**Background**

A university robotics team enters indoor contests in which a driver steers a machine by finger gestures. The machine picks cartons and bottles off a taped floor grid and sets them down elsewhere. The team needs a small wheeled rover with a robotic arm. The lanes are too tight for turning at every square.

**Goals**

- Drive forwards and sideways and spin on the spot; reach at least 0.6 m/s straight ahead.
- Pick objects up to 65 mm wide off the floor, at least 250 mm ahead of the body's front edge.
- Carry 100 g with the arm at full stretch, and swing it at least 75° to either side of straight ahead.
- Run for one hour of mixed driving and carrying on a charge. The battery must come out without tools.
- Take commands by radio from the team's gesture unit, which exists already and works at 2.4 GHz.
- Have a stop button on the machine that cuts the power to every drive.
- Light the floor under the machine, so that the driver sees the tape.

**Constraints**

- Two machines a year.
- At most 700 mm wide and, without the arm, 500 mm long.
- At most 8 kg, so that one person can lift it into the arena.
- At least 40 mm of ground clearance, for cable covers.
- Dry indoor use on a level, hard floor.
- The university workshop has printers, a router, a lathe, a mill, saws, welding sets and an electronics bench. Suppliers nearby cast, mould, machine, cut and fold sheet, coat metal and make circuit boards. Hobby and industrial components come from catalogues.

The designer's answer:

**What the arm and the floor ask for**

Two loads govern: the arm held level at full stretch with 100 g, and a wheel that carries its share while the arm leans over it. Everything else follows from moving sideways and from building only two a year, which rules out tooling.

For sideways travel I weigh four steered wheels against four mecanum wheels. Steering needs four more actuators and four swivel bearings. Mecanum wheels need only a motor each, and a spin or a strafe is a matter of wheel directions. I buy them as a set, two left and two right.

Clearance sets their size. The motor bracket reaches 27 mm below the axle, so a 127 mm wheel leaves 36.5 mm and fails. A 152 mm wheel leaves 49 mm. Wheels under the deck would push it above 152 mm, so I put them outboard and keep the deck's top at 128 mm. The wheelbase is 270 mm and the track 524 mm.

**A wheel on a 6 mm shaft**

Each wheel gets a 37 mm gearmotor: 100 rpm at 12 V, 0.35 N m rated. That gives π × 0.152 × 100/60 = 0.8 m/s, and 4 × 0.35/0.076 = 18 N of push.

A separate axle with two bearings would be stronger, but it adds a coupling and width at every corner. I put the hub straight on the motor's shaft. The wheel's middle lies 37 mm from the gearbox, and I estimate 10 to 25 N per wheel. At rest the moment, 25 × 37 = 925 N mm, is already above that of the motor's rated 50 N at 16 mm. Driving adds to it: the slanted rollers push sideways at the floor as hard as they push forward, 4.6 N at rated torque, which is 350 N mm on the 76 mm radius. The shaft then bends at 1275/21 = 61 MPa, which it bears, as even mild steel endures about 100 MPa at a notch, but the gearbox's bush carries about 60% more moment than its rating. So before release I need a gearmotor rated for that moment, or an outer bearing on the hub's stub.

The hub is turned from 6061. Its 19.95 mm barrel centres the wheel's 20 mm bore, and four M4 bolts hold the wheel. Two set screws are tightened first, in the open; the wheel then covers them.

The frame is 25.4 mm square aluminium tube with a 1.5 mm wall, sawn, drilled and TIG welded. Sheet gussets tie its corners and carry the motor brackets. Rivet nuts give threads in the thin wall. The deck is 3 mm black acrylic, laser-cut, with 5.5 mm holes for its M4 screws so that it can grow.

**Five axes and where their weight sits**

The links are 235 and 200 mm, and the grip lies about 220 mm beyond the wrist, so the stretch is 655 mm. With the shoulder 62° from upright, the elbow bent 60° and the wrist 20°, the grip stands about 310 mm ahead of the deck and 43 mm above the floor.

I could keep the elbow and wrist motors at the shoulder and drive by belt. That saves about 1.0 N m at the shoulder, but needs pulleys, shafts and tensioners for two joints. Servos at the joints are simpler, if the torque allows. With estimated masses, level at full stretch:

- Shoulder: (0.28 × 0.17 + 0.27 × 0.38 + 0.17 × 0.505 + 0.21 × 0.57 + 0.10 × 0.655) × 9.81 = 4.1 N m. The servo gives 4.9 steady and is limited to 8.
- Elbow: the same sum from its own axis gives 1.9 N m, against 2.75.
- Wrist pitch: 0.6 N m, against 2.75.

These three are dual-shaft servos. A cradle of 1.9 mm sheet grips both covers. A fork of 3 mm sheet takes the torque through the cheek on the horn, and its other cheek runs on a small flanged bearing, so the horn doesn't carry the arm from one side.

Two bent strips, 28 mm deep and 1.9 mm thick, make each link. Their feet are the weak section, not the strips. At the foot of the upper arm 3.7 N m is left, which pulls about 103 N at a screw; 103 × 8 mm on half a foot, 14 × 1.9 mm, is about 100 MPa. 5052-H32 yields near 190 MPa.

Yaw needs little steady torque, but the arm tilts its support with 4.1 N m. A 20 mm servo horn shouldn't carry that. I put a four-point bearing, 50 × 66 × 8 mm, under the deck, and let a standard servo only turn it. The servo floats in its window until the bearing has centred it. An 18 mm post rises through the deck; it sees 4100/573 = 7 MPa. Wrist roll is a standard servo hung by its ears.

**Jaws that stay parallel**

Hinged jaws would push a round bottle out. Two cranks of 42 mm, each with a guide link, keep the fingers parallel. They open to 2 × 42 × (sin 78° − sin 5°) = 75 mm. One servo turns one crank, and module 2 teeth carry the motion to the other.

I limit this servo to 0.5 N m. Each jaw then presses with 0.5/(2 × 0.042 × cos a), a being the crank's angle from straight down: 6 N nearly shut, 12 N on a 65 mm object. Rubber pads hold 1 N of payload with that, at a friction of only 1/(2 × 6) = 0.08; at its stall torque the servo would press nearly nine times as hard.

**How it is made at two a year**

The sheet-metal parts are laser-cut from 5052, and bent where their shape asks for it. Round parts are turned from 6061 bar, and the pivot bushes from acetal. Cranks and guide links are laser-cut from 4.76 mm 6061 plate; their small holes are drilled, and those that run on bushes are reamed. Frame, motor brackets and tray are powder-coated. Wheels, motors, servos, bearings, battery and switches are bought.

**Power, stop and leads**

The battery is an 11.1 V, 5 Ah pack that slides in from behind and is held by one strap. It feeds a 30 A fuse, then a relay for every wheel driver and servo. The stop button breaks the relay's coil, and the relay puts a braking resistor across the drives. An ESP32 takes the gestures.

The controller hangs under the tray, parts down, so its plugs and fuse are reached from below. A second board on the deck gives each servo its own fuse and plug. The arm's leads rise from it in a wide loop, which is their slack for yaw and shoulder, then run along the links and bow out 30 mm and more where they pass elbow and wrist. The front motors' leads run in clips under the cross members. Two LED strips light the floor.

**Assembly and service**

The frame is welded and coated first, then takes brackets, motors, hubs and wheels. The yaw unit is built on the bench and bolted under the cross members. The fitted deck goes down over the post, and the tray comes up from below. The arm follows from shoulder to gripper, each servo centred first. A wheel comes off with four bolts.

**Check against the brief**

- Sideways travel and spin: met by the wheels' layout. Forward speed: met at the pack's nominal voltage, 0.8 × 11.1/12 = 0.74 m/s against 0.6; towards the end of a charge it is to be tested, and if the motors get less than 9 V they need a faster gear.
- Floor reach: met, about 310 mm against 250. Object width: met, 75 mm against 65.
- 100 g at full stretch: met on estimated masses; the shoulder runs at 84% of its steady rating.
- Swing: met, 85° each way against 75°, though in low poses the deck ends the move sooner.
- One hour: to be tested. 47 Wh usable at a mean 45 W is 1.04 h, with hardly any margin; if the draw proves higher, pack and berth must grow.
- Battery without tools: met, one strap and one plug. Floor light: two blue 1 W strips; if the tape doesn't show in a trial, they must be white. Radio: the ESP32 works at 2.4 GHz too, but its link to the team's unit is to be tested, once I have asked for that unit's protocol.
- Stop button: met for power. No joint has a brake, so the arm then sinks, at an estimated 70 to 100°/s. That is unsolved: shoulder and elbow need brakes that close without power, unless the team, still to be asked, allows the sinking.
- Width: met, 603 mm of 700 over the hub stubs. Length: met, 422 mm of 500. Clearance: met, 49 mm against 40.
- Mass: met against 8 kg. The budget is 6.5 kg, and my group estimates add up to about 7 kg, so the budget must be corrected.

Some weak spots stay open. Slewing at full stretch during a strafe may ask 2.2 N m of the yaw servo for a moment, above its steady 1.45 but below its 4.4 stall, so the controller must soften the slew then. The gearboxes' bushes can be above their rated moment even at rest, and a hard knock on a wheel goes straight into them; their life is to be tested after the change of motor or bearing. If the arm is blocked, the shoulder at its limit, or the elbow or wrist pitch at stall, brings a link's foot to 200 to 220 MPa, above its yield stress, so a foot may bend; strips and cradles need 3 mm sheet, which brings a foot to 220 × (1.9/3.04)² = 86 MPa. With every motor stalled and no torque limits the pack gives 34 A, only 13% above the 30 A fuse's rating, so the fuse may pass it until the pack is empty, after 5/34 h or about 9 minutes. The relay and the fuse's holder bear only 30 A and could overheat, so both must become 40 A types before release.

design.py (build123d, millimetres) builds the pieces and their assembly, and ends with product, the parts list, where each made piece names the folder of its shop programs. Its other words: bodies: what moves as one, the first standing still; joins: how the copies of a body hold; joints: a tree, each at 0 in the pose drawn; loops: pins that close a linkage; couples: gears, screws, belts and cables; rolls: how it runs on the floor; cables: drawn only; order: each copy with the way it comes from, and how far; show: about six seconds of the product at work; along: threaded on before the wire is fixed; yearly: how many are made in a year; spec: the ratings, loads, sizes and flows of such a product; drives: what moves each axis; tools: tool points with their payload. Part 1 of 3:

FILE: design.py
"""Gesture-controlled mecanum rover with a five-axis servo arm and a parallel gripper."""

import math

from build123d import *


# ---- Sheet and fasteners
THIN, SHEET, PLATE = 1.52, 1.9, 3.04  # aluminium gauges
PLATE_BEND = 4  # inside radius; in the thinner gauges it is one thickness
CLEAR3, CLEAR4 = 3.4, 4.5  # clearance holes for M3 and M4
BUTTON_HEADS = {3: (5.7, 1.65, 2), 4: (7.6, 2.2, 2.5)}  # ISO 7380: diameter, height, key
CAP_HEADS = {3: (5.5, 3, 2.5), 4: (7, 4, 3)}  # ISO 4762: diameter, height, key
LOCK_NUTS = {3: (5.5, 2.4, 4), 4: (7, 3.2, 5)}  # ISO 10511: across flats, hexagon's height, height
WASHERS = {3: (3.2, 7, 0.5), 4: (4.3, 9, 0.8)}  # ISO 7089: bore, diameter, thickness
LARGE_WASHER = (3.2, 9, 0.8)  # ISO 7093, M3
RIVET_NUT_HOLE, RIVET_NUT_HEAD = 6, 7  # M4 blind rivet nut, countersunk flush
CLINCH_HOLE = 4.2  # M3 self-clinching nut
STANDOFF_L, SPACER_L, SET_SCREW_L = 10, 10, 6
SHOULDER_D, SHOULDER_THREAD = 4, 7  # M3 shoulder screws

# ---- Frame and deck
DECK_W, DECK_L, DECK_T, DECK_Z = 440, 420, 3, 128
TUBE, TUBE_WALL, TUBE_CORNER = 25.4, 1.5, 0.4
FRAME_TOP = DECK_Z - DECK_T
FRAME_Z, FRAME_LOW = FRAME_TOP - TUBE / 2, FRAME_TOP - TUBE
SIDE_X, END_Y = (DECK_W - TUBE) / 2, (DECK_L - TUBE) / 2  # the rails' middles
CROSS_Y, CROSS_L = 62, DECK_W - 2 * TUBE
GUSSET_W, GUSSET_L = 50, END_Y - CROSS_Y - TUBE
END_BOLTS, SIDE_BOLTS = (-55, 55), (-178, 0, 178)
DECK_BOLTS = [(x, s * END_Y) for s in (-1, 1) for x in END_BOLTS] + [(s * SIDE_X, y) for s in (-1, 1) for y in SIDE_BOLTS]
DECK_HOLE = 5.5  # leaves the acrylic room to grow
POST_HOLE = 47  # passes the post's head; the turntable's rim closes it from below
SWITCH_AT, SWITCH_CUT = (-176, 10), (30.2, 22.2)  # standard cut-out of a 32 x 25 rocker
GROMMET_AT, GROMMET_HOLE, GROMMET_BORE = (97, 100), 20, 16
STOP_AT, STOP_HOLE = (104, 171), 16.2  # standard 16 mm panel hole, behind the arm and inside the deck's outline
STOP_TABS, STOP_DEEP = (8.8, 13.32), 34

# ---- Stock mecanum wheels, and the hubs that they are bolted to
WHEEL_D, WHEEL_X, WHEEL_Y = 152, 262, 135
ROLLERS, ROLLER_ANGLE = 15, 45
ROLLER_D, ROLLER_END_D, ROLLER_L = 17, 13.4, 45
ROLLER_R = (WHEEL_D - ROLLER_D) / 2  # from the axle to the rollers' axes
CORE_D, CORE_BORE, CORE_L, AXLE_L = 7.9, 4.2, 46, 50
TAB_SPAN, TAB_W, TAB_RELIEF = AXLE_L - 0.2, 10, 2  # span over a pair of tabs
SPOOL_L, SPOOL_D, SPOOL_CORE, SPOOL_LOBE = 44, 47, 28, 9
WHEEL_W, WHEEL_BORE, WHEEL_PCD = SPOOL_L + 2 * THIN, 20, 38  # the stock wheel's face: a centre bore and four M4 bolts
HUB_D, HUB_FLANGE, HUB_GAP = WHEEL_BORE - 0.05, 7, 0.5  # the barrel centres the wheel; gap: to the gearbox's boss
HUB_DRILL, HUB_BORE, HUB_DEPTH, HUB_SET = 5.8, 6.03, 15, 3.5  # set screws: from the flange
STUB_D, STUB_L = 7, 16

# ---- Gearmotor, 37 mm, and its bracket
MOTOR_D, MOTOR_GEARS, MOTOR_CAN, MOTOR_CAN_L, MOTOR_ENCODER = 37, 24, 34.5, 30.8, 13
MOTOR_OFF, MOTOR_RING, MOTOR_BOSS, MOTOR_BOSS_H = 7, 31, 12, 6
MOTOR_SHAFT, MOTOR_FLAT, MOTOR_SHAFT_L, MOTOR_FLAT_L = 6, 5.5, 21, 12
HUB_SEAT = MOTOR_BOSS_H + HUB_GAP + HUB_FLANGE  # from the gearbox's face to the wheel
OVERHANG = HUB_SEAT + WHEEL_W / 2
MOTOR_X = WHEEL_X - OVERHANG
MOTOR_THREADS = [(MOTOR_RING / 2 * math.cos(math.radians(a)), MOTOR_RING / 2 * math.sin(math.radians(a)) - MOTOR_OFF) for a in (30, 150, 210, 330, 90, 270)]
MOTOR_PLUG = (0, 11 - MOTOR_OFF, -MOTOR_GEARS - MOTOR_CAN_L - 9.5)
BRACKET_W, BRACKET_FOOT, BRACKET_RISE = 44, 73, FRAME_LOW - WHEEL_D / 2
BRACKET_BOLTS = [(across, inboard) for inboard in (41, 65) for across in (-15, 15)]

# ---- Standard 40 x 20 servo: ears on z = 0, output along z
SERVO_L, SERVO_W, SERVO_UP, SERVO_DOWN, SERVO_AXIS = 40.4, 20, 10, 26.7, 10.1
SERVO_EARS, SERVO_EAR_T, SERVO_EAR_HOLE, SERVO_SEAMS = 54.5, 2.5, 4.4, (-3, -18)
SERVO_MID = SERVO_AXIS - SERVO_L / 2
SERVO_HOLES = [(SERVO_MID + x, y) for x in (-24.75, 24.75) for y in (-5, 5)]
SERVO_LEAD = (SERVO_AXIS, 0, 4 - SERVO_DOWN)
SERVO_PLAY, YAW_PLAY = 0.5, 1.5  # round the case in its window; the yaw servo floats until the bearing has centred it
HORN_Z, HORN_D, HORN_T, HORN_PCD, HORN_PILOT = 16.6, 20, 2.5, 14, 6  # 25-tooth disc horn

# ---- Large dual-shaft servo of shoulder, elbow and wrist: output along -x, case toward -z
BIG_W, BIG_H, BIG_NOSE, BIG_TAIL, BIG_SEAMS = 30, 48, 15, 50, (-13, 15)
BIG_THREADS, BIG_THREAD_L = [(y, z) for z in (-25, -45) for y in (-10, 10)], 8
BIG_HORN_X, BIG_HORN_D, BIG_HORN_T, BIG_HORN_PCD = 29, 24, 3, 18
BIG_LEAD = (19.5, BIG_W / 2, -42)
BIG_REAR, BIG_PILOT, BIG_PILOT_H = 27, 7.95, 1.2  # the end of the rear boss; the horn's spigot, which centres the fork
IDLER_D, IDLER_W, IDLER_FLANGE = 8, 3, (9.2, 0.6)  # MF84ZZ flanged ball bearing, 4 x 8 x 3
IDLER_SEAT = IDLER_D - 0.01  # pressed into the bare fork up to its flange; it floats 0.4 endwise on its shoulder screw

# ---- Yaw unit under the deck
BASE_W, BASE_L, BASE_BOLT_X = 104, 146, 42
BASE_TOP = FRAME_LOW
YAW_SERVO_Z = BASE_TOP - PLATE - SERVO_EAR_T
SLEW_BORE, SLEW_D, SLEW_W, SLEW_PITCH, SLEW_BALL = 50, 66, 8, 58, 4
SLEW_JOURNAL, SLEW_HOLE = SLEW_BORE - 0.01, SLEW_D + 0.02  # both rings slide home, and are clamped
DISC_T, DISC_WEB, DISC_BORE, DISC_SOCKET = 3.5, 2, 7, HORN_D + 0.04  # the socket takes the horn
SLEW_Z = YAW_SERVO_Z + HORN_Z + DISC_WEB
HOUSING_D, HOUSING_LIP, HOUSING_PCD, RING_ANGLES = 88, 62, 77, (0, 90, 180, 270)
SLEW_NIP = 0.2  # both rings stand proud of their seats, so that ring and disc clamp them
SLEW_SEAT = SLEW_W - SLEW_NIP
HOUSING_H = SLEW_Z + SLEW_SEAT - BASE_TOP - SPACER_L
DISC_D, DISC_PCD, DISC_ANGLES, ACCESS_ANGLES = 55, 42, (30, 90, 210, 270), (60, 120, 240, 300)
TABLE_RIM, TABLE_RECESS, TABLE_RECESS_H = 3, 25, 3
DISC_SPIGOT, DISC_SPIGOT_H, DISC_WELL = TABLE_RECESS - 0.04, 2, 21  # the spigot enters the turntable's recess; the well takes the horn's screws

# ---- Arm
SHOULDER_Z, UPPER_ARM, FOREARM = 204, 235, 200
YAW, SHOULDER, ELBOW, WRIST = 30, 32, 84, 60
POST_D, POST_HEAD_D, POST_HEAD_H = 18, 44, 6
ARM_W, STRIP_W = 30, 28  # width of the brackets, and of the links' sides
CRADLE_L, CRADLE_TIP, CRADLE_NOTCH = 55, 20, (9, 12)  # the notch's width and depth
FORK_L, FORK_W = 38, 2 * (BIG_HORN_X + PLATE)  # in plate: one cheek takes all of the servo's torque
IDLER_X = FORK_W / 2 + IDLER_FLANGE[1] - IDLER_W  # the bearing's inner face
LINK_W, LINK_FOOT, LINK_HOLE, LINK_PITCH = BIG_H + 2 * SHEET, 16, 5, 20
WEB_BOLTS = [(x, y) for x in (-16, 16) for y in (-9, 9)]
TABLE_H = SHOULDER_Z - CRADLE_L - SLEW_Z - SLEW_NIP
ROLL_W, ROLL_Z, ROLL_LEG, ROLL_BOLT_Z, ROLL_BOLT_Y = 64, 92, 20, 78, 8  # z from the wrist's axis
BRIDGE_W = ROLL_W + 2 * SHEET
GUARD_W, GUARD_Y, GUARD_Z = 56, 21, 56
SHELF_X, SHELF_W, SHELF_REACH, SHELF_LIP = 8, 28, 48, 14
COUPLER_Y, COUPLER = (29, 38), (22, 8, 6)

# ---- Gripper: x across the jaws, y up from the roll horn, z forward from the frame
ROLL_AXIS_Z, FLANGE_W, FLANGE_L = 12.5, 28, 24
MODULE, TEETH, BACKLASH, GEAR_T = 2, 18, 0.3, 4.76
GEAR_X, GEAR_Y = MODULE * TEETH / 2, -28
GUIDE_X, GUIDE_Y = 8, -54
PIVOTS = [(-GEAR_X, GEAR_Y), (-GUIDE_X, GUIDE_Y), (GUIDE_X, GUIDE_Y)]
FINGER_PINS = [(0, 0), (GUIDE_X - GEAR_X, GUIDE_Y - GEAR_Y)]
GRIP_SERVO = Location((GEAR_X, GEAR_Y, 0), (0, 0, 180))
CRANK, CRANK_W, CRANK_EYE = 42, 9, 11
CRANK_SHUT, CRANK_POSE, CRANK_OPEN = 5, 50, 78  # outward from straight down
PIN_HOLE, PIN_L, PIVOT_D, JOURNAL_D, JOURNAL_HOLE = 4.1, 6, 9.4, 5.9, 8
COVER_R, COVER_TOP, COVER_LOW, COVER_T, COVER_Z = 55, -2, -66, 3, 25.6
PIVOT_STEP, PIVOT_L, PIVOT_THREAD = HORN_Z - 0.1, COVER_Z + COVER_T, 7
BUSH_BORE, BUSH_D, BUSH_L, BUSH_COLLAR, COVER_HOLE = 6, JOURNAL_HOLE - 0.05, 8.7, 3.9, 6.1
FINGER_Z = HORN_Z - WASHERS[4][2]  # the fingers' front faces
PAD_T, PAD_W, PAD_L, PAD_DROP = 2, 16, 36, 38  # drop: from the crank's pin to the pad's top
PAD_IN = GEAR_X + CRANK * math.sin(math.radians(CRANK_SHUT))  # from the crank's pin to the pad's face
CRANK_PIN = (CRANK * math.sin(math.radians(CRANK_POSE)), -CRANK * math.cos(math.radians(CRANK_POSE)))
PIN_X, PIN_Y = GEAR_X + CRANK_PIN[0], GEAR_Y + CRANK_PIN[1]
GRIP = (0, PIN_Y - PAD_DROP - PAD_L / 2, FINGER_Z + SHEET + PAD_W / 2)
CARTON, CARTON_Y = (2 * (PIN_X - PAD_IN), 76, 96), -117

# ---- Tray and electrics
TRAY_W, TRAY_ENDS, TRAY_BOLT_X, TRAY_HOLE = 224, (CROSS_Y - 11, END_Y + 11), 100, 5.5
TRAY_LOW = FRAME_LOW - SHEET
TRAY_WAIST, TRAY_BAY = (-63, 90), (80, 180)  # x and y: the battery lies on one side of the waist, the stop button and the grommet on the other
AERIAL_BAY, TRAY_WINDOWS = (60, 56), (-25, 25)
BATTERY, BATTERY_AT, BERTH_Z = (66, 80, 24), (-102, 144), 68  # z: the top of the shelf that it slides onto
BERTH_W, BERTH_Y, BERTH_LIP, BERTH_STOP, TONGUE_NECK = BATTERY[0] + 2, (108, 156), 14, 40, 62
STRAP_W, STRAP_T, STRAP_Y, STRAP_HORNS = 12, 1.5, 164, (76, 6)
XT60, XT60_PITCH, XT60_PLUG_L, XT60_MOUTH = (15.6, 16, 8.2), 7.2, 12, 13.4  # the socket lies flat on the board; mouth: from the middle of its pins
TIE_W, TIE_T = 3.6, 1
LEAD_BOW = 30  # the leads bow out from the links' sides at elbow and wrist, which is their slack there
BOARD_T, BOARD_HOLE, BOARD_INSET = 1.6, 3.2, 4.5
MAIN_BOARD, MAIN_AT, AERIAL_Y = (150, 96), (14, 128), -10  # it hangs parts down, so its own -y is to the rear
XT60_PINS, XT60_HOLE, FUSE_AT, FUSE_PEG = [(s * XT60_PITCH / 2, 3) for s in (-1, 1)], 2.7, (-50, -21), 2.4
SERVO_BOARD, SERVO_BOARD_AT = (84, 50), (152, 104)
MAIN_PLUGS = {"battery": (-52, -35.5), "servos": (-52, 42), "switch": (-38, 41), "front lamp": (-28.5, 41), "bus": (67, 30), "stop": (56, -41), "rear lamp": (44, -41),
              "front right": (-14, 41), "rear right": (14, 41), "rear left": (33, 41), "front left": (52, 41)}
LAMP_PITCH, SWITCH_PITCH, STOP_PITCH = 2, 3.96, 3  # JST PH, JST VH and Molex Micro-Fit 3.0 two-way plugs
SERVO_ROWS = {17.5: ("shoulder", "elbow", "wrist pitch"), -17.5: ("yaw", "wrist roll", "grip")}
SERVO_PLUGS = {"power": (-30, 0), "bus": (-24, -17.5), **{axis: (16 * k - 8, y) for y, row in SERVO_ROWS.items() for k, axis in enumerate(row)}}
VOLTS, WHEEL_AMPS = 11.1, 1.94
STALL_AMPS = {"yaw": 3, "shoulder": 7.7, "elbow": 4.5, "wrist pitch": 4.5, "wrist roll": 3, "grip": 3}
CLIP, CLIP_WAY, CLIP_X, BASE_CLIP, TRAY_CLIP = (18, 16, 7), (12, 4.5), 140, (42, 36), (70, 62)
LED_STRIP, LED_Y = (200, 8, 2), (-130, 186)

LOW = (Align.CENTER, Align.CENTER, Align.MIN)
HIGH = (Align.CENTER, Align.CENTER, Align.MAX)


def polar(radius, angle):
    return radius * math.cos(math.radians(angle)), radius * math.sin(math.radians(angle))


def circle_of(diameter, angles=(45, 135, 225, 315)):
    return [polar(diameter / 2, a) for a in angles]


def board_holes(size):
    columns = (-1, 0, 1) if size[0] > 100 else (-1, 1)
    return [(a * (size[0] / 2 - BOARD_INSET), b * (size[1] / 2 - BOARD_INSET)) for a in columns for b in (-1, 1)]


def bent_section(plane, middle, t, radius=None):
    """The section of sheet that is bent at each corner of its middle line."""
    points = [Vector(p) for p in middle]
    ways = [(b - a).normalized() for a, b in zip(points, points[1:])]
    pairs = list(zip([ways[0], *ways], [*ways, ways[-1]]))
    mitres = [Vector(-(a + b).Y, (a + b).X) * (t / 2 / (1 + a.dot(b))) for a, b in pairs]
    with BuildSketch(plane) as section:
        with BuildLine():
            Polyline(*[p + m for p, m in zip(points, mitres)], *[p - m for p, m in zip(points, mitres)][::-1], close=True)
        make_face()
        for point, mitre, (a, b) in list(zip(points, mitres, pairs))[1:-1]:
            inward = mitre * math.copysign(1, a.cross(b).Z)
            fillet(section.vertices().sort_by_distance(point + inward)[0], radius or t)
            fillet(section.vertices().sort_by_distance(point - inward)[0], (radius or t) + t)
    return section.sketch


def channel(width, web, tips, t=SHEET, radius=None):
    """A U in the XZ plane: its outer width, the z of its web's outer face and of its tips."""
    x, z = (width - t) / 2, web + math.copysign(t / 2, tips - web)
    return bent_section(Plane.XZ, [(-x, tips), (-x, z), (x, z), (x, tips)], t, radius)


# ---------------------------------------------------------------- frame and deck

def tube_section():
    with BuildSketch(Plane.YZ) as section:
        RectangleRounded(TUBE, TUBE, TUBE_CORNER)
        Rectangle(TUBE - 2 * TUBE_WALL, TUBE - 2 * TUBE_WALL, mode=Mode.SUBTRACT)
    return section.sketch


def rail(length, deck_bolts, tray_bolts=()):
    """A mitred rail along x, its outer face toward -y."""
    with BuildPart() as part:
        extrude(tube_section(), amount=length / 2, both=True)
        with BuildSketch():
            Trapezoid(length, TUBE, 45)
        extrude(amount=TUBE, both=True, mode=Mode.INTERSECT)
        with Locations(*[(x, 0, TUBE / 2) for x in deck_bolts], *[Location((x, 0, -TUBE / 2), (180, 0, 0)) for x in tray_bolts]):
            CounterSinkHole(RIVET_NUT_HOLE / 2, RIVET_NUT_HEAD / 2, 2 * TUBE_WALL, 90)
    return part.part


def make_front_rail():
    return rail(DECK_W, END_BOLTS)


def make_rear_rail():
    return rail(DECK_W, END_BOLTS, (-TRAY_BOLT_X, TRAY_BOLT_X))


def make_side_rail():
    return rail(DECK_L, SIDE_BOLTS)


def make_cross_member():
    with BuildPart() as part:
        extrude(tube_section(), amount=CROSS_L / 2, both=True)
        with Locations(*[Location((s * x, 0, -TUBE / 2), (180, 0, 0)) for s in (-1, 1) for x in (BASE_BOLT_X, TRAY_BOLT_X)]):
            CounterSinkHole(RIVET_NUT_HOLE / 2, RIVET_NUT_HEAD / 2, 2 * TUBE_WALL, 90)
    return part.part


def make_gusset():
    """Ties a corner of the frame to the cross member and carries a motor bracket; its origin lies in the corner."""
    with BuildPart() as part:
        with BuildSketch() as outline:
            Rectangle(GUSSET_W, GUSSET_L, align=Align.MIN)
            chamfer(outline.vertices().group_by(Axis.X)[0], 6)  # clears the corner welds
            with Locations(*[(inboard + CROSS_L / 2 - MOTOR_X, END_Y - TUBE / 2 - WHEEL_Y + across) for across, inboard in BRACKET_BOLTS]):
                Circle(CLEAR4 / 2, mode=Mode.SUBTRACT)
        extrude(amount=SHEET)
    return part.part


def make_deck():
    with BuildPart() as part:
        with BuildSketch():
            RectangleRounded(DECK_W, DECK_L, 2)
            Circle(POST_HOLE / 2, mode=Mode.SUBTRACT)
            with Locations(*DECK_BOLTS):
                Circle(DECK_HOLE / 2, mode=Mode.SUBTRACT)
            with Locations(SWITCH_AT):
                Rectangle(*SWITCH_CUT, mode=Mode.SUBTRACT)
            with Locations(GROMMET_AT):
                Circle(GROMMET_HOLE / 2, mode=Mode.SUBTRACT)
            with Locations(STOP_AT):
                Circle(STOP_HOLE / 2, mode=Mode.SUBTRACT)
            with Locations(SERVO_BOARD_AT), Locations(*board_holes(SERVO_BOARD)):
                Circle(CLEAR3 / 2, mode=Mode.SUBTRACT)
        extrude(amount=DECK_T)
    return part.part


def make_motor_bracket():
    """In the motor's own frame: the shaft along z, the foot above it."""
    foot = BRACKET_RISE - PLATE / 2
    with BuildPart() as part:
        extrude(bent_section(Plane.YZ, [(-MOTOR_OFF - BRACKET_W / 2 + 2, PLATE / 2), (foot, PLATE / 2), (foot, -BRACKET_FOOT)], PLATE, PLATE_BEND), amount=BRACKET_W / 2, both=True)
        fillet(part.edges().filter_by(Axis.Z).group_by(Axis.Y)[0], 16)
        fillet(part.edges().filter_by(Axis.Y).group_by(Axis.Z)[0], 4)
        with Locations((0, 0, PLATE)):
            Hole((MOTOR_BOSS + 0.3) / 2, PLATE)
            with Locations(*MOTOR_THREADS[:4]):
                Hole(CLEAR3 / 2, PLATE)
        with Locations(*[Location((across, BRACKET_RISE, -inboard), (-90, 0, 0)) for across, inboard in BRACKET_BOLTS]):
            Hole(CLEAR4 / 2, PLATE)
    return part.part


def make_tray():
    """Its top lies on z = 0, under the rear cross member and the rear rail. The controller hangs under it, in the open;
    one side steps down to a berth with a lip and an end stop, into which the battery slides from behind."""
    x, floor, lip = BATTERY_AT[0], BERTH_Z - FRAME_LOW - SHEET / 2, BERTH_Z - FRAME_LOW + BERTH_LIP
    wall, stop, bay = (BERTH_W + SHEET) / 2, BATTERY_AT[1] - (BATTERY[1] + SHEET) / 2, TRAY_BAY[1] - TRAY_BAY[0]
    with BuildPart() as part:
        with BuildSketch() as outline:
            with Locations((0, sum(TRAY_ENDS) / 2)):
                Rectangle(TRAY_W, TRAY_ENDS[1] - TRAY_ENDS[0])
            Rectangle(BASE_W + 8, BASE_L + 6, mode=Mode.SUBTRACT)  # clears the arm's base
            for side, align in zip(TRAY_WAIST, (Align.MAX, Align.MIN)):
                with Locations((side, TRAY_BAY[0])):
                    Rectangle(TRAY_W, bay, align=(align, Align.MIN), mode=Mode.SUBTRACT)
            with Locations((TRAY_WAIST[1], MAIN_AT[1] - AERIAL_Y)):
                Rectangle(*AERIAL_BAY, mode=Mode.SUBTRACT)  # no metal lies over the aerial
            fillet(outline.vertices(), 4)
            with Locations(*[(window, MAIN_AT[1]) for window in TRAY_WINDOWS]):
                RectangleRounded(36, 56, 5, mode=Mode.SUBTRACT)  # air for the board
            with Locations(MAIN_AT), Locations(*board_holes(MAIN_BOARD)):
                Circle(CLEAR3 / 2, mode=Mode.SUBTRACT)
            with Locations(*[(s * TRAY_BOLT_X, y) for s in (-1, 1) for y in (CROSS_Y, END_Y)]):
                Circle(TRAY_HOLE / 2, mode=Mode.SUBTRACT)
        extrude(amount=-SHEET)
        berth = [(TRAY_WAIST[0], -SHEET / 2), (x + wall, -SHEET / 2), (x + wall, floor), (x - wall, floor), (x - wall, lip)]
        extrude(bent_section(Plane.XZ.offset(-BERTH_Y[0]), berth, SHEET), amount=BERTH_Y[1] - BERTH_Y[0], dir=(0, 1, 0))
        extrude(bent_section(Plane.YZ.offset(x), [(BERTH_Y[0], floor), (stop, floor), (stop, lip)], SHEET), amount=BERTH_STOP / 2, both=True)
        fillet(part.edges().filter_by(lambda edge: abs(edge.center().Z - lip) < 0.01 and edge.length < 2 * SHEET), 3)
        with BuildSketch(Plane.XY.offset(floor)):
            with Locations((x, BERTH_Y[1])):
                Rectangle(TONGUE_NECK, STRAP_Y - BERTH_Y[1], align=(Align.CENTER, Align.MIN))
            with Locations((x, STRAP_Y)):
                Rectangle(BATTERY[0], STRAP_W)  # the strap goes round this tongue and the battery
            with Locations((x, STRAP_Y + STRAP_W / 2)):
                RectangleRounded(*STRAP_HORNS, 2, align=(Align.CENTER, Align.MIN))  # they keep the strap on the tongue
        extrude(amount=SHEET / 2, both=True)
    return part.part


def make_wheel_hub():
    """Sits on the motor's 6 mm D shaft. The wheel slides over its barrel, shuts the set screws in, and is bolted to the flange at z = 0."""
    with BuildPart() as part:
        Cylinder(SPOOL_D / 2, HUB_FLANGE, align=HIGH)
        Cylinder(HUB_D / 2, WHEEL_W, align=LOW)
        chamfer(part.edges().group_by(Axis.Z)[-1], 1)
        Cylinder(STUB_D / 2, WHEEL_W + STUB_L, align=LOW)
        ends = part.edges().group_by(Axis.Z)
        chamfer(ends[0] + ends[-1], 0.5)
        with Locations(Location((0, 0, -HUB_FLANGE), (180, 0, 0))):
            Hole(HUB_DRILL / 2, HUB_DEPTH + 1)
            CounterSinkHole(HUB_BORE / 2, HUB_BORE / 2 + 0.4, HUB_DEPTH, 90)
        with Locations(*circle_of(WHEEL_PCD)):
            Hole(2)  # M4
        with Locations(Location((0, HUB_D / 2, HUB_SET), (-90, 0, 0)), Location((HUB_D / 2, 0, HUB_SET), (0, 90, 0))):
            Hole(2, HUB_D / 2 - 1)  # M4 set screws, one on the shaft's flat
    return part.part


# ---------------------------------------------------------------- yaw unit

def servo_cutout(play=SERVO_PLAY, hole=CLEAR3):
    """Window and ear holes of a standard servo, round its output's axis."""
    with BuildSketch() as cutout:
        with Locations((SERVO_MID, 0)):
            RectangleRounded(SERVO_L + play, SERVO_W + play, 0.8)
        with Locations(*SERVO_HOLES):
            Circle(hole / 2)
    return cutout.sketch


def make_arm_base():
    with BuildPart() as part:
        with BuildSketch():
            RectangleRounded(BASE_W, BASE_L, 10)
            with GridLocations(2 * BASE_BOLT_X, 2 * CROSS_Y, 2, 2):
                Circle(DECK_HOLE / 2, mode=Mode.SUBTRACT)
            with GridLocations(0, 104, 1, 2):
                SlotOverall(56, 22, mode=Mode.SUBTRACT)
            with Locations(*circle_of(HOUSING_PCD)):
                Circle(CLEAR4 / 2, mode=Mode.SUBTRACT)
            with Locations(*circle_of(DISC_PCD, ACCESS_ANGLES)):
                Circle(4, mode=Mode.SUBTRACT)  # the coupling screws go in through these, with the arm turned by YAW
        extrude(amount=PLATE)
        extrude(servo_cutout(YAW_PLAY, 3), amount=PLATE, mode=Mode.SUBTRACT)  # M3; the ears' 4.4 holes float on these screws, which are tightened last
    return part.part


def make_bearing_housing():
    with BuildPart() as part:
        Cylinder(HOUSING_D / 2, HOUSING_H, align=LOW)
        chamfer(part.edges().filter_by(GeomType.CIRCLE), 0.5)
        with Locations((0, 0, HOUSING_H)):
            Hole(HOUSING_LIP / 2)
            CounterSinkHole(SLEW_HOLE / 2, SLEW_HOLE / 2 + 0.5, SLEW_SEAT, 90)  # bearing seat
            with Locations(*circle_of(HOUSING_PCD)):
                Hole(2)  # M4
            with Locations(*circle_of(HOUSING_PCD, RING_ANGLES)):
                Hole(1.5)  # M3
    return part.part


def make_clamp_ring():
    with BuildPart() as part:
        with BuildSketch():
            Circle(HOUSING_D / 2)
            Circle(HOUSING_LIP / 2, mode=Mode.SUBTRACT)
            with Locations(*circle_of(HOUSING_PCD, RING_ANGLES)):
                Circle(CLEAR3 / 2, mode=Mode.SUBTRACT)
        extrude(amount=SHEET)
    return part.part


def make_coupling_disc():
    """Centres the yaw servo's horn on the turntable, joins the two, and clamps the bearing's inner ring with its top, at z = 0."""
    with BuildPart() as part:
        Cylinder(DISC_D / 2, DISC_T, align=HIGH)
        Cylinder(DISC_SPIGOT / 2, DISC_SPIGOT_H, align=LOW)
        chamfer(part.edges().group_by(Axis.Z)[-1], 0.3)
        Cylinder(DISC_WELL / 2, DISC_SPIGOT_H, align=LOW, mode=Mode.SUBTRACT)
        with Locations((0, 0, -DISC_T)):
            Cylinder(DISC_SOCKET / 2, DISC_T - DISC_WEB, align=LOW, mode=Mode.SUBTRACT)
        chamfer(part.edges().group_by(Axis.Z)[0].sort_by(SortBy.RADIUS)[0], 0.3)
        Hole(DISC_BORE / 2)
        with Locations(*circle_of(HORN_PCD), *circle_of(DISC_PCD, DISC_ANGLES)):
            Hole(CLEAR3 / 2)
    return part.part


def make_turntable():
    with BuildPart() as part:
        Cylinder(SLEW_JOURNAL / 2, SLEW_SEAT, align=LOW)  # bearing seat
        with Locations((0, 0, SLEW_SEAT)):
            Cylinder(DISC_D / 2, TABLE_RIM, align=LOW)
        Cylinder(POST_D / 2, TABLE_H, align=LOW)
        with Locations((0, 0, TABLE_H)):
            Cylinder(POST_HEAD_D / 2, POST_HEAD_H, align=HIGH)
        ends = part.edges().group_by(Axis.Z)
        chamfer(ends[0] + ends[-1], 0.5)
        with Locations(*[(x, y, TABLE_H) for x, y in WEB_BOLTS]):
            Hole(1.5, POST_HEAD_H)  # M3
        Cylinder(TABLE_RECESS / 2, TABLE_RECESS_H, align=LOW, mode=Mode.SUBTRACT)  # centres the coupling disc
        chamfer(part.edges().group_by(Axis.Z)[0].sort_by(SortBy.RADIUS)[0], 0.3)
        with Locations(*circle_of(DISC_PCD, DISC_ANGLES)):
            Hole(1.5, SLEW_SEAT + TABLE_RIM)  # M3
    return part.part


# ---------------------------------------------------------------- arm: joint axes along x, links along z

def make_servo_cradle():
    """Holds a large servo by both covers, at the far end of a link."""
    with BuildPart() as part:
        extrude(channel(LINK_W, -CRADLE_L, -CRADLE_TIP), amount=ARM_W / 2, both=True)
        fillet(part.edges().filter_by(Axis.X).group_by(Axis.Z)[-1], 3)
        with BuildSketch(Plane.YZ):
            with Locations((0, -CRADLE_TIP)):
                SlotOverall(2 * CRADLE_NOTCH[1], CRADLE_NOTCH[0], rotation=90)
            with Locations(*BIG_THREADS):
                Circle(CLEAR3 / 2)
        extrude(amount=LINK_W, both=True, mode=Mode.SUBTRACT)
        with Locations(*WEB_BOLTS):
            Hole(CLEAR3 / 2)
    return part.part


def make_joint_fork():
    """One cheek sits on the horn's spigot and is screwed to the horn; the other carries the idler bearing."""
    with BuildPart() as part:
        extrude(channel(FORK_W, FORK_L, 0, PLATE, PLATE_BEND), amount=ARM_W / 2, both=True)
        with BuildSketch(Plane.YZ.offset(-FORK_W / 2), Plane.YZ.offset(BIG_HORN_X)):
            Circle(ARM_W / 2)
        extrude(amount=PLATE)
        with Locations(Location((FORK_W / 2, 0, 0), (0, 90, 0))):
            CounterSinkHole(IDLER_SEAT / 2, IDLER_SEAT / 2 + 0.3, FORK_W, 90)  # through both cheeks
        with BuildSketch(Plane.YZ):
            with Locations(*circle_of(BIG_HORN_PCD)):
                Circle(CLEAR3 / 2)
        extrude(amount=-FORK_W, mode=Mode.SUBTRACT)
        with Locations(*WEB_BOLTS):
            Hole(CLEAR3 / 2)
    return part.part


def link_side(link):
    """A drilled strip with a foot at each end, which spans from a fork to the next cradle."""
    length, x, toe = link - FORK_L - CRADLE_L, (LINK_W - SHEET) / 2, LINK_W / 2 - LINK_FOOT
    z = (length - SHEET) / 2
    with BuildPart() as part:
        extrude(bent_section(Plane.XZ, [(toe, -z), (x, -z), (x, z), (toe, z)], SHEET), amount=STRIP_W / 2, both=True)
        fillet(part.edges().filter_by(Axis.Z).group_by(Axis.X)[0], 3)
        with Locations(*WEB_BOLTS[2:]):
            Hole(CLEAR3 / 2)
        with BuildSketch(Plane.YZ):
            with GridLocations(0, LINK_PITCH, 1, int(length / LINK_PITCH) - 1):
                Circle(LINK_HOLE / 2)
        extrude(amount=LINK_W, mode=Mode.SUBTRACT)
    return part.part


def make_upper_arm_side():
    return link_side(UPPER_ARM)


def make_forearm_side():
    return link_side(FOREARM)


def make_wrist_bridge():
    """Hangs under the wrist's fork; its shelf carries the plugs of the hand's leads."""
    shelf, lip = FORK_L + SHEET / 2, SHELF_REACH - SHEET / 2
    with BuildPart() as part:
        extrude(channel(BRIDGE_W, FORK_L, ROLL_Z), amount=ARM_W / 2, both=True)
        fillet(part.edges().filter_by(Axis.X).group_by(Axis.Z)[-1], 3)
        extrude(bent_section(Plane.YZ.offset(SHELF_X), [(0, shelf), (lip, shelf), (lip, FORK_L + SHELF_LIP)], SHEET), amount=SHELF_W / 2, both=True)
        fillet(part.edges().filter_by(Axis.Y).filter_by_position(Axis.Y, lip - 1, lip + 1).group_by(Axis.Z)[-1], 3)
        with Locations(*WEB_BOLTS):
            Hole(CLEAR3 / 2)
        with BuildSketch(Plane.YZ):
            with Locations(*[(s * ROLL_BOLT_Y, ROLL_BOLT_Z) for s in (-1, 1)]):
                Circle(CLEAR3 / 2)
        extrude(amount=BRIDGE_W, both=True, mode=Mode.SUBTRACT)
    return part.part


def make_roll_plate():
    """Carries the roll servo by its ears, behind a guard."""
    web, guard = ROLL_Z - SHEET / 2, GUARD_Y - SHEET / 2
    with BuildPart() as part:
        extrude(channel(ROLL_W, ROLL_Z, ROLL_Z - ROLL_LEG), amount=ARM_W / 2, both=True)
        fillet(part.edges().filter_by(Axis.X).group_by(Axis.Z)[0], 3)
        extrude(bent_section(Plane.YZ, [(0, web), (guard, web), (guard, GUARD_Z)], SHEET), amount=GUARD_W / 2, both=True)
        fillet(part.edges().filter_by(Axis.Y).group_by(Axis.Z)[0], 3)
        extrude(Pos(-SERVO_MID, 0, ROLL_Z) * servo_cutout(), amount=-SHEET, mode=Mode.SUBTRACT)
        with BuildSketch(Plane.YZ):
            with Locations(*[(s * ROLL_BOLT_Y, ROLL_BOLT_Z) for s in (-1, 1)]):
                Circle(CLINCH_HOLE / 2)
        extrude(amount=ROLL_W, both=True, mode=Mode.SUBTRACT)
    return part.part


# ---------------------------------------------------------------- gripper

def make_gripper_frame():
    """Its flange is screwed to the roll horn; its plate carries the jaw servo and three pivot posts."""
    neck, half = -9, FLANGE_W / 2
    with BuildPart() as part:
        with BuildSketch() as outline:
            Polygon((-half, neck), (-26, -22), (-26, -36), (-half, -62), (half, -62), (59, -43), (59, -13), (half, neck), align=None)
            fillet(outline.vertices().filter_by(lambda v: v.Y < neck - 1), 5)
            with Locations(*PIVOTS):
                Circle(CLEAR3 / 2, mode=Mode.SUBTRACT)
        extrude(amount=-PLATE)
        extrude(bent_section(Plane.YZ, [(neck, -PLATE / 2), (-PLATE / 2, -PLATE / 2), (-PLATE / 2, FLANGE_L)], PLATE, PLATE_BEND), amount=half, both=True)
        fillet(part.edges().filter_by(Axis.Y).group_by(Axis.Z)[-1], 5)
        extrude(GRIP_SERVO * servo_cutout(), amount=-PLATE, mode=Mode.SUBTRACT)
        with BuildSketch(Plane.XZ):
            with Locations((0, ROLL_AXIS_Z)):
                Circle(HORN_PILOT / 2)
                with Locations(*circle_of(HORN_PCD)):
                    Circle(CLEAR3 / 2)
        extrude(amount=PLATE, mode=Mode.SUBTRACT)
    return part.part


def make_gripper_cover():
    """Ties the tops of the three posts together; it lies free between their bushes and washers."""
    with BuildPart() as part:
        with BuildSketch() as outline:
            with BuildLine():
                dome = CenterArc((0, COVER_TOP - COVER_R), COVER_R, 0, 180)
                Polyline(dome @ 1, (-COVER_R, COVER_LOW), (COVER_R, COVER_LOW), dome @ 0)
            make_face()
            fillet(outline.vertices().group_by(Axis.Y)[0], 6)
            with Locations(*PIVOTS):
                Circle(COVER_HOLE / 2, mode=Mode.SUBTRACT)
            with Locations((GEAR_X, GEAR_Y)):
                Circle(HORN_PILOT / 2, mode=Mode.SUBTRACT)  # reaches the horn's screw
        extrude(amount=COVER_T)
    return part.part


def toothed_sector(middles):
    """Involute teeth of 20 degrees, their middles at the given angles, on a root circle."""
    pitch = MODULE * TEETH / 2
    base, root, tip = pitch * math.cos(math.radians(20)), pitch - 1.25 * MODULE, pitch + MODULE

    def involute(r):
        a = math.acos(base / r)
        return math.degrees(math.tan(a) - a)

    def half(r):
        return math.degrees((math.pi * MODULE - BACKLASH) / 4 / pitch) + involute(pitch) - involute(max(r, base))

    with BuildSketch() as sector:
        Circle(root)
        for a in middles:
            with BuildLine():
                for s in (-1, 1):
                    Line(polar(root - 1, a + s * half(base)), polar(base, a + s * half(base)))
                    ThreePointArc(*[polar(r, a + s * half(r)) for r in (base, pitch + 0.3, tip)])
                Line(polar(tip, a - half(tip)), polar(tip, a + half(tip)))
                Line(polar(root - 1, a - half(base)), polar(root - 1, a + half(base)))
            make_face()
    return sector.sketch


def crank(side, middles, holes):
    """A toothed sector with its arm, which points down and outward."""
    pin = (side * CRANK_PIN[0], CRANK_PIN[1])
    with BuildPart() as part:
        with BuildSketch():
            add(toothed_sector(middles))
            SlotCenterPoint((pin[0] / 2, pin[1] / 2), pin, CRANK_W)
            with Locations(pin):
                Circle(CRANK_EYE / 2)
                Circle(PIN_HOLE / 2, mode=Mode.SUBTRACT)
            for place, d in holes:
                with Locations(place):
                    Circle(d / 2, mode=Mode.SUBTRACT)
        extrude(amount=GEAR_T)
    return part.part


def make_drive_crank():
    return crank(1, [180 + k * 360 / TEETH for k in range(-2, 4)], [((0, 0), HORN_PILOT), *[(p, CLEAR3) for p in circle_of(HORN_PCD)]])


def make_idler_crank():
    return crank(-1, [-(k + 0.5) * 360 / TEETH for k in range(-3, 4)], [((0, 0), JOURNAL_HOLE)])


def make_guide_link():
    with BuildPart() as part:
        with BuildSketch():
            with Locations((0, -CRANK / 2)):
                Rectangle(CRANK_W - 1, CRANK)
            Circle(CRANK_EYE / 2 + 1)
            Circle(JOURNAL_HOLE / 2, mode=Mode.SUBTRACT)
            with Locations((0, -CRANK)):
                Circle(CRANK_EYE / 2)
                Circle(PIN_HOLE / 2, mode=Mode.SUBTRACT)
        extrude(amount=GEAR_T)
    return part.part


def make_right_finger():
    """The crank's pin is at the origin and the front face on z = 0; the paddle is bent forward."""
    x, root, top, tip = PAD_T - PAD_IN + SHEET / 2, PAD_T - PAD_IN + 5, -PAD_DROP, -PAD_DROP - PAD_L
    with BuildPart() as part:
        with BuildSketch() as outline:
            Polygon((-4, 6), (root - 1.5, top + 6), (root + 1, top + 3), (root + 1, top), (root, top), (root, tip), (root + 7, tip), (4, top - 4), (8, 5), align=None)
            fillet(outline.vertices().filter_by(lambda v: v.Y > 0), 4)
            with Locations(*FINGER_PINS):
                Circle(CLEAR3 / 2 - 0.1, mode=Mode.SUBTRACT)
        extrude(amount=-SHEET)
        extrude(bent_section(Plane.XZ.offset(PAD_DROP), [(root, -SHEET / 2), (x, -SHEET / 2), (x, SHEET + PAD_W)], SHEET), amount=PAD_L, dir=(0, -1, 0))
    return part.part


def make_left_finger():
    with BuildPart() as part:
        add(make_right_finger())
        mirror(about=Plane.YZ, mode=Mode.REPLACE)
    return part.part


def make_finger_pad():
    with BuildPart() as part:
        with BuildSketch():
            RectangleRounded(PAD_W, PAD_L, 1)
        extrude(amount=PAD_T)
    return part.part


def make_pivot_post():
    with BuildPart() as part:
        Cylinder(PIVOT_D / 2, PIVOT_STEP, align=LOW)
        Cylinder(JOURNAL_D / 2, PIVOT_L, align=LOW)
        chamfer(part.edges().group_by(Axis.Z)[-1], 0.3)
        with Locations(Location((0, 0, 0), (180, 0, 0)), (0, 0, PIVOT_L)):
            Hole(1.5, PIVOT_THREAD)  # M3
            Hole(1.25, PIVOT_THREAD + 2)
    return part.part


def make_pivot_bush():
    """Lines the eye of a crank or link; its collar lies under the cover, at z = 0."""
    with BuildPart() as part:
        Cylinder(PIVOT_D / 2, BUSH_COLLAR, align=HIGH)
        Cylinder(BUSH_D / 2, BUSH_L, align=HIGH)
        chamfer(part.edges().group_by(Axis.Z)[0], 0.3)
        Hole(BUSH_BORE / 2)
    return part.part


# ---------------------------------------------------------------- circuit boards

def board(size, *more_holes):
    with BuildPart() as part:
        with BuildSketch():
            RectangleRounded(*size, 2)
            for places, d in ((board_holes(size), BOARD_HOLE), *more_holes):
                with Locations(*places):
                    Circle(d / 2, mode=Mode.SUBTRACT)
        extrude(amount=BOARD_T)
    return part.part


def make_controller_board():
    x, y = MAIN_PLUGS["battery"]
    return board(MAIN_BOARD, ([(x + dx, y + dy) for dx, dy in XT60_PINS], XT60_HOLE), ([FUSE_AT], FUSE_PEG))


def make_servo_board():
    return board(SERVO_BOARD)


# ---------------------------------------------------------------- bought units
# The balls and shields of the small bearings are drawn as part of their outer rings

def wheel_plate(hand):
    """A side plate, its inner face on z = 0; each tab stands square to its roller."""
    slant = math.radians(ROLLER_ANGLE)
    reach = (TAB_SPAN - THIN) / 2  # along a roller, from its middle to the middle of the tab
    eye = Vector(hand * reach * math.sin(slant), reach * math.cos(slant) - SPOOL_L / 2)
    down = Vector(hand * math.cos(slant), -math.sin(slant))
    corner = eye - down * ((THIN / 2 - eye.Y) / math.sin(slant))
    root, inner, outer = abs(corner.X) - 3, ROLLER_R - TAB_W / 2, ROLLER_R + TAB_W / 2
    with BuildPart() as tab:
        extrude(bent_section(Plane.YZ.offset(ROLLER_R), [(hand * root, THIN / 2), corner, eye], THIN), amount=TAB_W / 2, both=True)
        with Locations(Location((ROLLER_R, eye.X, eye.Y), (-hand * ROLLER_ANGLE, 0, 0))):
            Cylinder(TAB_W / 2, THIN)
            Cylinder(SHOULDER_D / 2, THIN, mode=Mode.SUBTRACT)
    tooth = [(outer, 3), (outer, root), (inner, root), (inner - TAB_RELIEF, root), (inner - TAB_RELIEF, 24)]
    with BuildPart() as part:
        with BuildSketch():
            with BuildLine():
                Polyline(*[Vector(x, hand * y).rotate(Axis.Z, hand * k * 360 / ROLLERS) for k in range(ROLLERS) for x, y in tooth], close=True)
            make_face()
            with PolarLocations(0, ROLLERS), Locations((inner - TAB_RELIEF / 2, hand * root)):
                Circle(TAB_RELIEF / 2, mode=Mode.SUBTRACT)
            Circle(WHEEL_BORE / 2 + 0.5, mode=Mode.SUBTRACT)
            with Locations(*circle_of(WHEEL_PCD)):
                Circle(CLEAR4 / 2, mode=Mode.SUBTRACT)
        extrude(amount=THIN, dir=(0, 0, 1))
        with PolarLocations(0, ROLLERS):
            add(tab.part)
    return part.part


def make_right_hand_plate():
    return wheel_plate(1)


def make_left_hand_plate():
    return wheel_plate(-1)


def make_roller():
    """A rubber barrel, whose crown keeps the wheel's outline round, on an acetal core."""
    with BuildPart() as part:
        with BuildSketch(Plane.XZ):
            with BuildLine():
                crown = ThreePointArc((ROLLER_END_D / 2, -ROLLER_L / 2), (ROLLER_D / 2, 0), (ROLLER_END_D / 2, ROLLER_L / 2))
                Polyline(crown @ 1, (0, ROLLER_L / 2), (0, -ROLLER_L / 2), crown @ 0)
            make_face()
        revolve(axis=Axis.Z)
        Cylinder(CORE_D / 2, CORE_L)
        Hole(CORE_BORE / 2)
    return part.part


def make_roller_axle():
    """With its head and its lock nut."""
    with BuildPart() as part:
        Cylinder(SHOULDER_D / 2, TAB_SPAN)
        with Locations((0, 0, -TAB_SPAN / 2)):
            Cylinder(3.5, 3, align=HIGH)
        with Locations((0, 0, TAB_SPAN / 2)):
            Cylinder(1.5, SHOULDER_THREAD, align=LOW)
            add(make_lock_nut(3))
    return part.part


def make_wheel_spool():
    """The extruded spacer between the plates; the hub's bolts pass through its four lobes."""
    with BuildPart() as part:
        with BuildSketch():
            Circle(SPOOL_CORE / 2)
            with PolarLocations(0, 2, 45, 180):
                SlotCenterToCenter(WHEEL_PCD, SPOOL_LOBE)
            with Locations(*circle_of(WHEEL_PCD)):
                Circle(CLEAR4 / 2, mode=Mode.SUBTRACT)
        extrude(amount=SPOOL_L / 2, both=True)
        Hole(WHEEL_BORE / 2)
    return part.part


def make_gearmotor():
    end = -MOTOR_GEARS - MOTOR_CAN_L
    with BuildPart() as part:
        with Locations((0, -MOTOR_OFF, 0)):
            Cylinder(MOTOR_D / 2, 3, align=HIGH)
            Cylinder(MOTOR_D / 2 - 0.3, MOTOR_GEARS, align=HIGH)
            Cylinder(MOTOR_CAN / 2, -end, align=HIGH)
        fillet(part.edges().filter_by(GeomType.CIRCLE).group_by(Axis.Z)[0], 2)
        with Locations(*MOTOR_THREADS):
            Hole(1.5, 3)
        Cylinder(MOTOR_BOSS / 2, MOTOR_BOSS_H, align=LOW)
        Cylinder(MOTOR_SHAFT / 2 + 0.03, 2 * MOTOR_BOSS_H, mode=Mode.SUBTRACT)
        with Locations((0, -MOTOR_OFF, end)):
            Cylinder(5, 2.5, align=HIGH)  # rear bearing
            with GridLocations(22, 0, 2, 1):
                Box(0.5, 3, 6, align=HIGH)  # terminals
        with Locations((0, -MOTOR_OFF, end - 2.5)):
            Cylinder(MOTOR_CAN / 2 - 1, 1.6, align=HIGH)  # encoder board
            Cylinder(7, MOTOR_ENCODER - 2.5, align=HIGH)  # magnet
            with Locations((0, MOTOR_PLUG[1] + MOTOR_OFF, 0)):
                Box(15, 6, 7, align=HIGH)  # six-way plug
    return part.part


def make_gearmotor_shaft():
    with BuildPart() as part:
        with Locations((0, 0, MOTOR_SHAFT_L)):
            Cylinder(MOTOR_SHAFT / 2, MOTOR_SHAFT_L + MOTOR_BOSS_H - 0.1, align=HIGH)
        chamfer(part.edges().group_by(Axis.Z)[-1], 0.5)
        with Locations((0, MOTOR_FLAT, MOTOR_SHAFT_L)):
            Box(MOTOR_SHAFT, MOTOR_SHAFT, MOTOR_FLAT_L, align=HIGH, mode=Mode.SUBTRACT)
    return part.part


def servo_case(low, high):
    with BuildPart() as part:
        with BuildSketch(Plane.XY.offset(low)):
            with Locations((SERVO_MID, 0)):
                RectangleRounded(SERVO_L, SERVO_W, 1)
        extrude(amount=high - low)
    return part.part


def make_servo_top():
    with BuildPart() as part:
        add(servo_case(SERVO_SEAMS[0], SERVO_UP))
        with BuildSketch():
            with Locations((SERVO_MID, 0)):
                RectangleRounded(SERVO_EARS, SERVO_W, 1.6)
            with Locations(*SERVO_HOLES):
                Circle(SERVO_EAR_HOLE / 2, mode=Mode.SUBTRACT)
        extrude(amount=SERVO_EAR_T)
        with BuildSketch(Plane.XY.offset(SERVO_UP)):
            Circle(6.5)
            with Locations((-8, 0)):
                Circle(5)
        extrude(amount=1.6)
        with Locations((0, 0, SERVO_UP + 1.6)):
            Hole(3, 6)
    return part.part


def make_servo_middle():
    return servo_case(SERVO_SEAMS[1], SERVO_SEAMS[0])


def make_servo_bottom():
    with BuildPart() as part:
        add(servo_case(-SERVO_DOWN, SERVO_SEAMS[1]))
        with Locations((SERVO_MID, 0, -SERVO_DOWN)), GridLocations(SERVO_L - 6, SERVO_W - 6, 2, 2):
            Hole(1.8, 1)  # the four case screws
    return part.part


def make_servo_output():
    """The splined shaft with its disc horn and the horn's screw."""
    with BuildPart() as part:
        with Locations((0, 0, HORN_Z)):
            Cylinder(2.95, HORN_Z - SERVO_UP + 4.3, align=HIGH)
            Cylinder(4.5, 4.5, align=HIGH)
            Cylinder(HORN_D / 2, HORN_T, align=HIGH)
            Cylinder(2.8, 1.5, align=LOW)
            with Locations(*circle_of(HORN_PCD)):
                Hole(1.5, HORN_T)
    return part.part


def big_case(left, right):
    with BuildPart() as part:
        with BuildSketch(Plane.YZ.offset(left)):
            with Locations((0, (BIG_NOSE - BIG_TAIL) / 2)):
                RectangleRounded(BIG_W, BIG_NOSE + BIG_TAIL, 3)
        extrude(amount=right - left)
    return part.part


def make_large_servo_top():
    face = Plane.YZ.offset(-BIG_H / 2)
    with BuildPart() as part:
        add(big_case(-BIG_H / 2, BIG_SEAMS[0]))
        with BuildSketch(face):
            Circle(6.5)
        extrude(amount=-1.5)
        with BuildSketch(face):
            Circle(4.05)
            with Locations(*BIG_THREADS):
                Circle(1.5)
        extrude(amount=BIG_THREAD_L, both=True, mode=Mode.SUBTRACT)
    return part.part


def make_large_servo_middle():
    return big_case(*BIG_SEAMS)


def make_large_servo_bottom():
    face = Plane.YZ.offset(BIG_H / 2)
    with BuildPart() as part:
        add(big_case(BIG_SEAMS[1], BIG_H / 2))
        with BuildSketch(face):
            Circle(6)
        extrude(amount=BIG_REAR - BIG_H / 2)  # the rear boss
        with BuildSketch(face):
            with Locations((0, 0), *BIG_THREADS):
                Circle(1.5)
        extrude(amount=BIG_THREAD_L, both=True, mode=Mode.SUBTRACT)
    return part.part


def make_large_servo_output():
    face = Plane.YZ.offset(-BIG_HORN_X)
    with BuildPart() as part:
        with BuildSketch(face):
            Circle(BIG_HORN_D / 2)
            with Locations(*circle_of(BIG_HORN_PCD)):
                Circle(1.5, mode=Mode.SUBTRACT)
        extrude(amount=BIG_HORN_T)
        with BuildSketch(face):
            Circle(4)
        extrude(amount=BIG_HORN_X - BIG_H / 2 + BIG_THREAD_L - 0.1)
        with BuildSketch(face):
            Circle(BIG_PILOT / 2)
        extrude(amount=-BIG_PILOT_H)
        chamfer(part.edges().group_by(Axis.X)[0], 0.3)
        with BuildSketch(face):
            RegularPolygon(1.25, 6, major_radius=False)  # the horn's sunk screw
        extrude(amount=1.5, both=True, mode=Mode.SUBTRACT)
    return part.part


def ring(bore, outside, width):
    with BuildPart() as part:
        Cylinder(outside / 2, width, align=LOW)
        Hole(bore / 2)
    return part.part


def make_idler_outer_ring():
    with BuildPart() as part:
        add(ring(5.3, IDLER_D, IDLER_W))
        with Locations((0, 0, IDLER_W - IDLER_FLANGE[1])):
            add(ring(IDLER_D - 0.5, *IDLER_FLANGE))
        with Locations((0, 0, 0), (0, 0, IDLER_W)):
            Cylinder(3.5, 0.6, mode=Mode.SUBTRACT)  # the shields lie below the faces
    return part.part


def make_idler_inner_ring():
    return ring(SHOULDER_D, 5.2, IDLER_W)


def slew_ring(bore, outside):
    with BuildPart() as part:
        with BuildSketch(Plane.XZ) as section:
            with Locations(((bore + outside) / 4, SLEW_W / 2)):
                Rectangle((outside - bore) / 2, SLEW_W)
            chamfer(section.vertices(), 0.32)
            with Locations((SLEW_PITCH / 2, SLEW_W / 2)):
                Circle(0.52 * SLEW_BALL, mode=Mode.SUBTRACT)
        revolve(axis=Axis.Z)
    return part.part


def make_slew_outer_ring():
    return slew_ring(SLEW_PITCH + 0.6 * SLEW_BALL, SLEW_D)


def make_slew_inner_ring():
    return slew_ring(SLEW_BORE, SLEW_PITCH - 0.6 * SLEW_BALL)


def make_slew_balls():
    with BuildPart() as part:
        with BuildSketch(Plane.XZ):
            with Locations((SLEW_PITCH / 2, SLEW_W / 2 + 0.2 * SLEW_BALL)):
                Rectangle(0.35 * SLEW_BALL, 0.8 * SLEW_BALL)  # the cage
        revolve(axis=Axis.Z)
        with Locations((0, 0, SLEW_W / 2)), PolarLocations(SLEW_PITCH / 2, 26):
            Sphere(SLEW_BALL / 2)
    return part.part


def make_battery():
    with BuildPart() as part:
        Box(*BATTERY, align=LOW)
        fillet(part.edges(), 4)
    return part.part

def band(width, height, t, breadth, radius):
    """A closed strap round a rectangle that stands on z = 0."""
    with BuildPart() as part:
        with BuildSketch(Plane.XZ):
            with Locations((0, height / 2)):
                RectangleRounded(width + 2 * t, height + 2 * t, radius + t)
                RectangleRounded(width, height, radius, mode=Mode.SUBTRACT)
        extrude(amount=breadth / 2, both=True)
    return part.part


def make_battery_strap():
    return band(BATTERY[0], BATTERY[2] + SHEET, STRAP_T, STRAP_W, 0.1)


def cable_tie(width, height):
    with BuildPart() as part:
        add(band(width, height, TIE_T, TIE_W, 0.1))
        with Locations((width / 2 - 3, 0, height)):
            Box(5, 5, 4, align=LOW)
    return part.part


def make_link_tie():
    return cable_tie(STRIP_W, SHEET + 3)


def xt60(length):
    """Runs along y from 0."""
    with BuildPart() as part:
        Box(XT60[0], length, XT60[2], align=(Align.CENTER, Align.MIN, Align.MIN))
        chamfer(part.edges().filter_by(Axis.Y).group_by(Axis.X)[-1], 2.4)  # the minus side
    return part.part


def make_battery_socket():
    with BuildPart() as part:
        add(xt60(XT60[1]))
        with Locations(*[(x, XT60_MOUTH + y, -BOARD_T - 1) for x, y in XT60_PINS]):
            Cylinder(XT60_HOLE / 2 - 0.1, XT60[2] - 1, align=LOW)
    return part.part


def make_battery_plug():
    """The grip that stands out of the socket."""
    return xt60(XT60_PLUG_L)


def make_cable_clip():
    with BuildPart() as part:
        Box(*CLIP, align=LOW)
        fillet(part.edges().filter_by(Axis.Y).group_by(Axis.Z)[-1], 2)
        with Locations((0, 0, CLIP[2] / 2)):
            Box(CLIP_WAY[0], CLIP[1], CLIP_WAY[1], mode=Mode.SUBTRACT)
    return part.part


def make_lead_coupler():
    with BuildPart() as part:
        Box(*COUPLER, align=LOW)
        fillet(part.edges().filter_by(Axis.X), 0.8)
    return part.part


def make_led_strip():
    with BuildPart() as part:
        Box(LED_STRIP[0], LED_STRIP[1], 0.6, align=LOW)
        with GridLocations(LED_STRIP[0] / 12, 0, 12, 1):
            Box(5, 5, LED_STRIP[2], align=LOW)
    return part.part


def make_switch_body():
    with BuildPart() as part:
        Box(32, 25, 2.5, align=LOW)
        chamfer(part.edges().group_by(Axis.Z)[-1], 1)
        Box(SWITCH_CUT[0] - 0.2, SWITCH_CUT[1] - 0.2, 18, align=HIGH)
        with BuildSketch(Plane.XZ):
            for s in (-1, 1):
                Polygon((s * 14, -DECK_T), (s * 15.7, -DECK_T), (s * 14, -15), align=None)  # snap wings
        extrude(amount=3, both=True)
        with Locations((0, 0, -18)), GridLocations(10, 0, 2, 1):
            Box(0.8, 6.3, 8, align=HIGH)
        Cylinder(11.1, 18.2, rotation=(90, 0, 0), mode=Mode.SUBTRACT)
    return part.part


def make_switch_rocker():
    with BuildPart() as part:
        Cylinder(11, 18, rotation=(90, 0, 0))
        with BuildSketch(Plane.XZ):
            Polygon((-12, 4), (0, 5.5), (12, 10), (12, 12), (-12, 12), align=None)
        extrude(amount=10, both=True, mode=Mode.SUBTRACT)
    return part.part


def make_stop_body():
    with BuildPart() as part:
        Cylinder(10, 5, align=LOW)
        fillet(part.edges().group_by(Axis.Z)[-1], 1.2)
        Cylinder(8, 9.5, align=HIGH)
        with Locations((0, 0, 5)):
            Hole(6.71, 5)
    return part.part


def make_stop_head():
    with BuildPart() as part:
        with Locations((0, 0, 27)):
            Cylinder(15, 14, align=HIGH)
        fillet(part.edges().group_by(Axis.Z)[-1], 7)
        fillet(part.edges().group_by(Axis.Z)[0], 1.5)
        with Locations((0, 0, 4.2)):
            Cylinder(6.56, 20, align=LOW)
    return part.part


def make_stop_nut():
    with BuildPart() as part:
        with Locations((0, 0, -2)):
            Cylinder(10, 4, align=HIGH)
        Hole(8)
        with PolarLocations(10, 12):
            Hole(1)
    return part.part


def make_stop_contacts():
    with BuildPart() as part:
        with Locations((0, 0, -9.5)):
            Box(20, 20, 6, align=HIGH)
        fillet(part.edges().filter_by(Axis.Z), 2)
        with Locations((0, 0, -15.5)):
            with GridLocations(8.8, 0, 2, 1):
                Box(8.5, 17.8, 12.5, align=HIGH)
            with GridLocations(*STOP_TABS, 2, 2):
                Box(2.8, 0.5, STOP_DEEP - 15.5, align=HIGH)
    return part.part


def make_grommet():
    rim, bore = GROMMET_HOLE / 2 - 0.05, GROMMET_BORE / 2
    with BuildPart() as part:
        with BuildSketch(Plane.XZ):
            Polygon((bore, 0.8), (bore, -8), (rim - 0.6, -8), (rim + 0.5, -DECK_T), (rim, -DECK_T), (rim, 0), (rim + 1.5, 0), (rim + 1.5, 1.6), (bore + 0.8, 1.6), align=None)
        revolve(axis=Axis.Z)
        with Locations((0, 0, -1)), PolarLocations(rim, 4):
            Box(6, 4, 7, align=HIGH, mode=Mode.SUBTRACT)  # four snap fingers are left
    return part.part


def make_carton():
    with BuildPart() as part:
        Box(*CARTON)
        fillet(part.edges(), 1.5)
    return part.part


# ---------------------------------------------------------------- fasteners

def socket(top, key, depth):
    with BuildSketch(Plane.XY.offset(top - depth)) as hexagon:
        RegularPolygon(key / 2, 6, major_radius=False)
    return hexagon.sketch


def make_button_screw(d, length):
    head, high, key = BUTTON_HEADS[d]
    with BuildPart() as part:
        with BuildSketch(Plane.XZ):
            with BuildLine():
                Polyline((0.2 * head, high), (0, high), (0, -length), (0.38 * d, -length), (d / 2, 0.12 * d - length), (d / 2, 0), (head / 2, 0), (head / 2, 0.15 * high))
                RadiusArc((head / 2, 0.15 * high), (0.2 * head, high), -0.6 * head)
            make_face()
        revolve(axis=Axis.Z)
        extrude(socket(high, key, 0.6 * high), amount=high, mode=Mode.SUBTRACT)
    return part.part


def make_cap_screw(d, length):
    head, high, key = CAP_HEADS[d]
    with BuildPart() as part:
        Cylinder(head / 2, high, align=LOW)
        Cylinder(d / 2, length, align=HIGH)
        ends = part.edges().group_by(Axis.Z)
        chamfer(ends[0] + ends[-1], 0.1 * d)
        extrude(socket(high, key, 0.55 * high), amount=high, mode=Mode.SUBTRACT)
    return part.part


def make_set_screw():
    with BuildPart() as part:
        Cylinder(2, SET_SCREW_L, align=HIGH)
        chamfer(part.edges().group_by(Axis.Z)[0], 0.45)
        extrude(socket(0, 2, 1.5), amount=2, mode=Mode.SUBTRACT)
    return part.part


def make_shoulder_screw(length):
    """The shoulder's end lies on z = 0."""
    with BuildPart() as part:
        with Locations((0, 0, length)):
            Cylinder(3.5, 3, align=LOW)
        Cylinder(SHOULDER_D / 2, length, align=LOW)
        Cylinder(1.5, SHOULDER_THREAD, align=HIGH)
        ends = part.edges().group_by(Axis.Z)
        chamfer(ends[0] + ends[-1], 0.3)
        extrude(socket(length + 3, 2, 1.5), amount=3, mode=Mode.SUBTRACT)
    return part.part


def make_lock_nut(d):
    flats, hexagon, high = LOCK_NUTS[d]
    with BuildPart() as part:
        extrude(socket(0, flats, 0), amount=hexagon)
        Cylinder(0.47 * flats, high, align=LOW)
        Hole(d / 2)
    return part.part


def make_washer(d):
    return ring(*WASHERS[d])
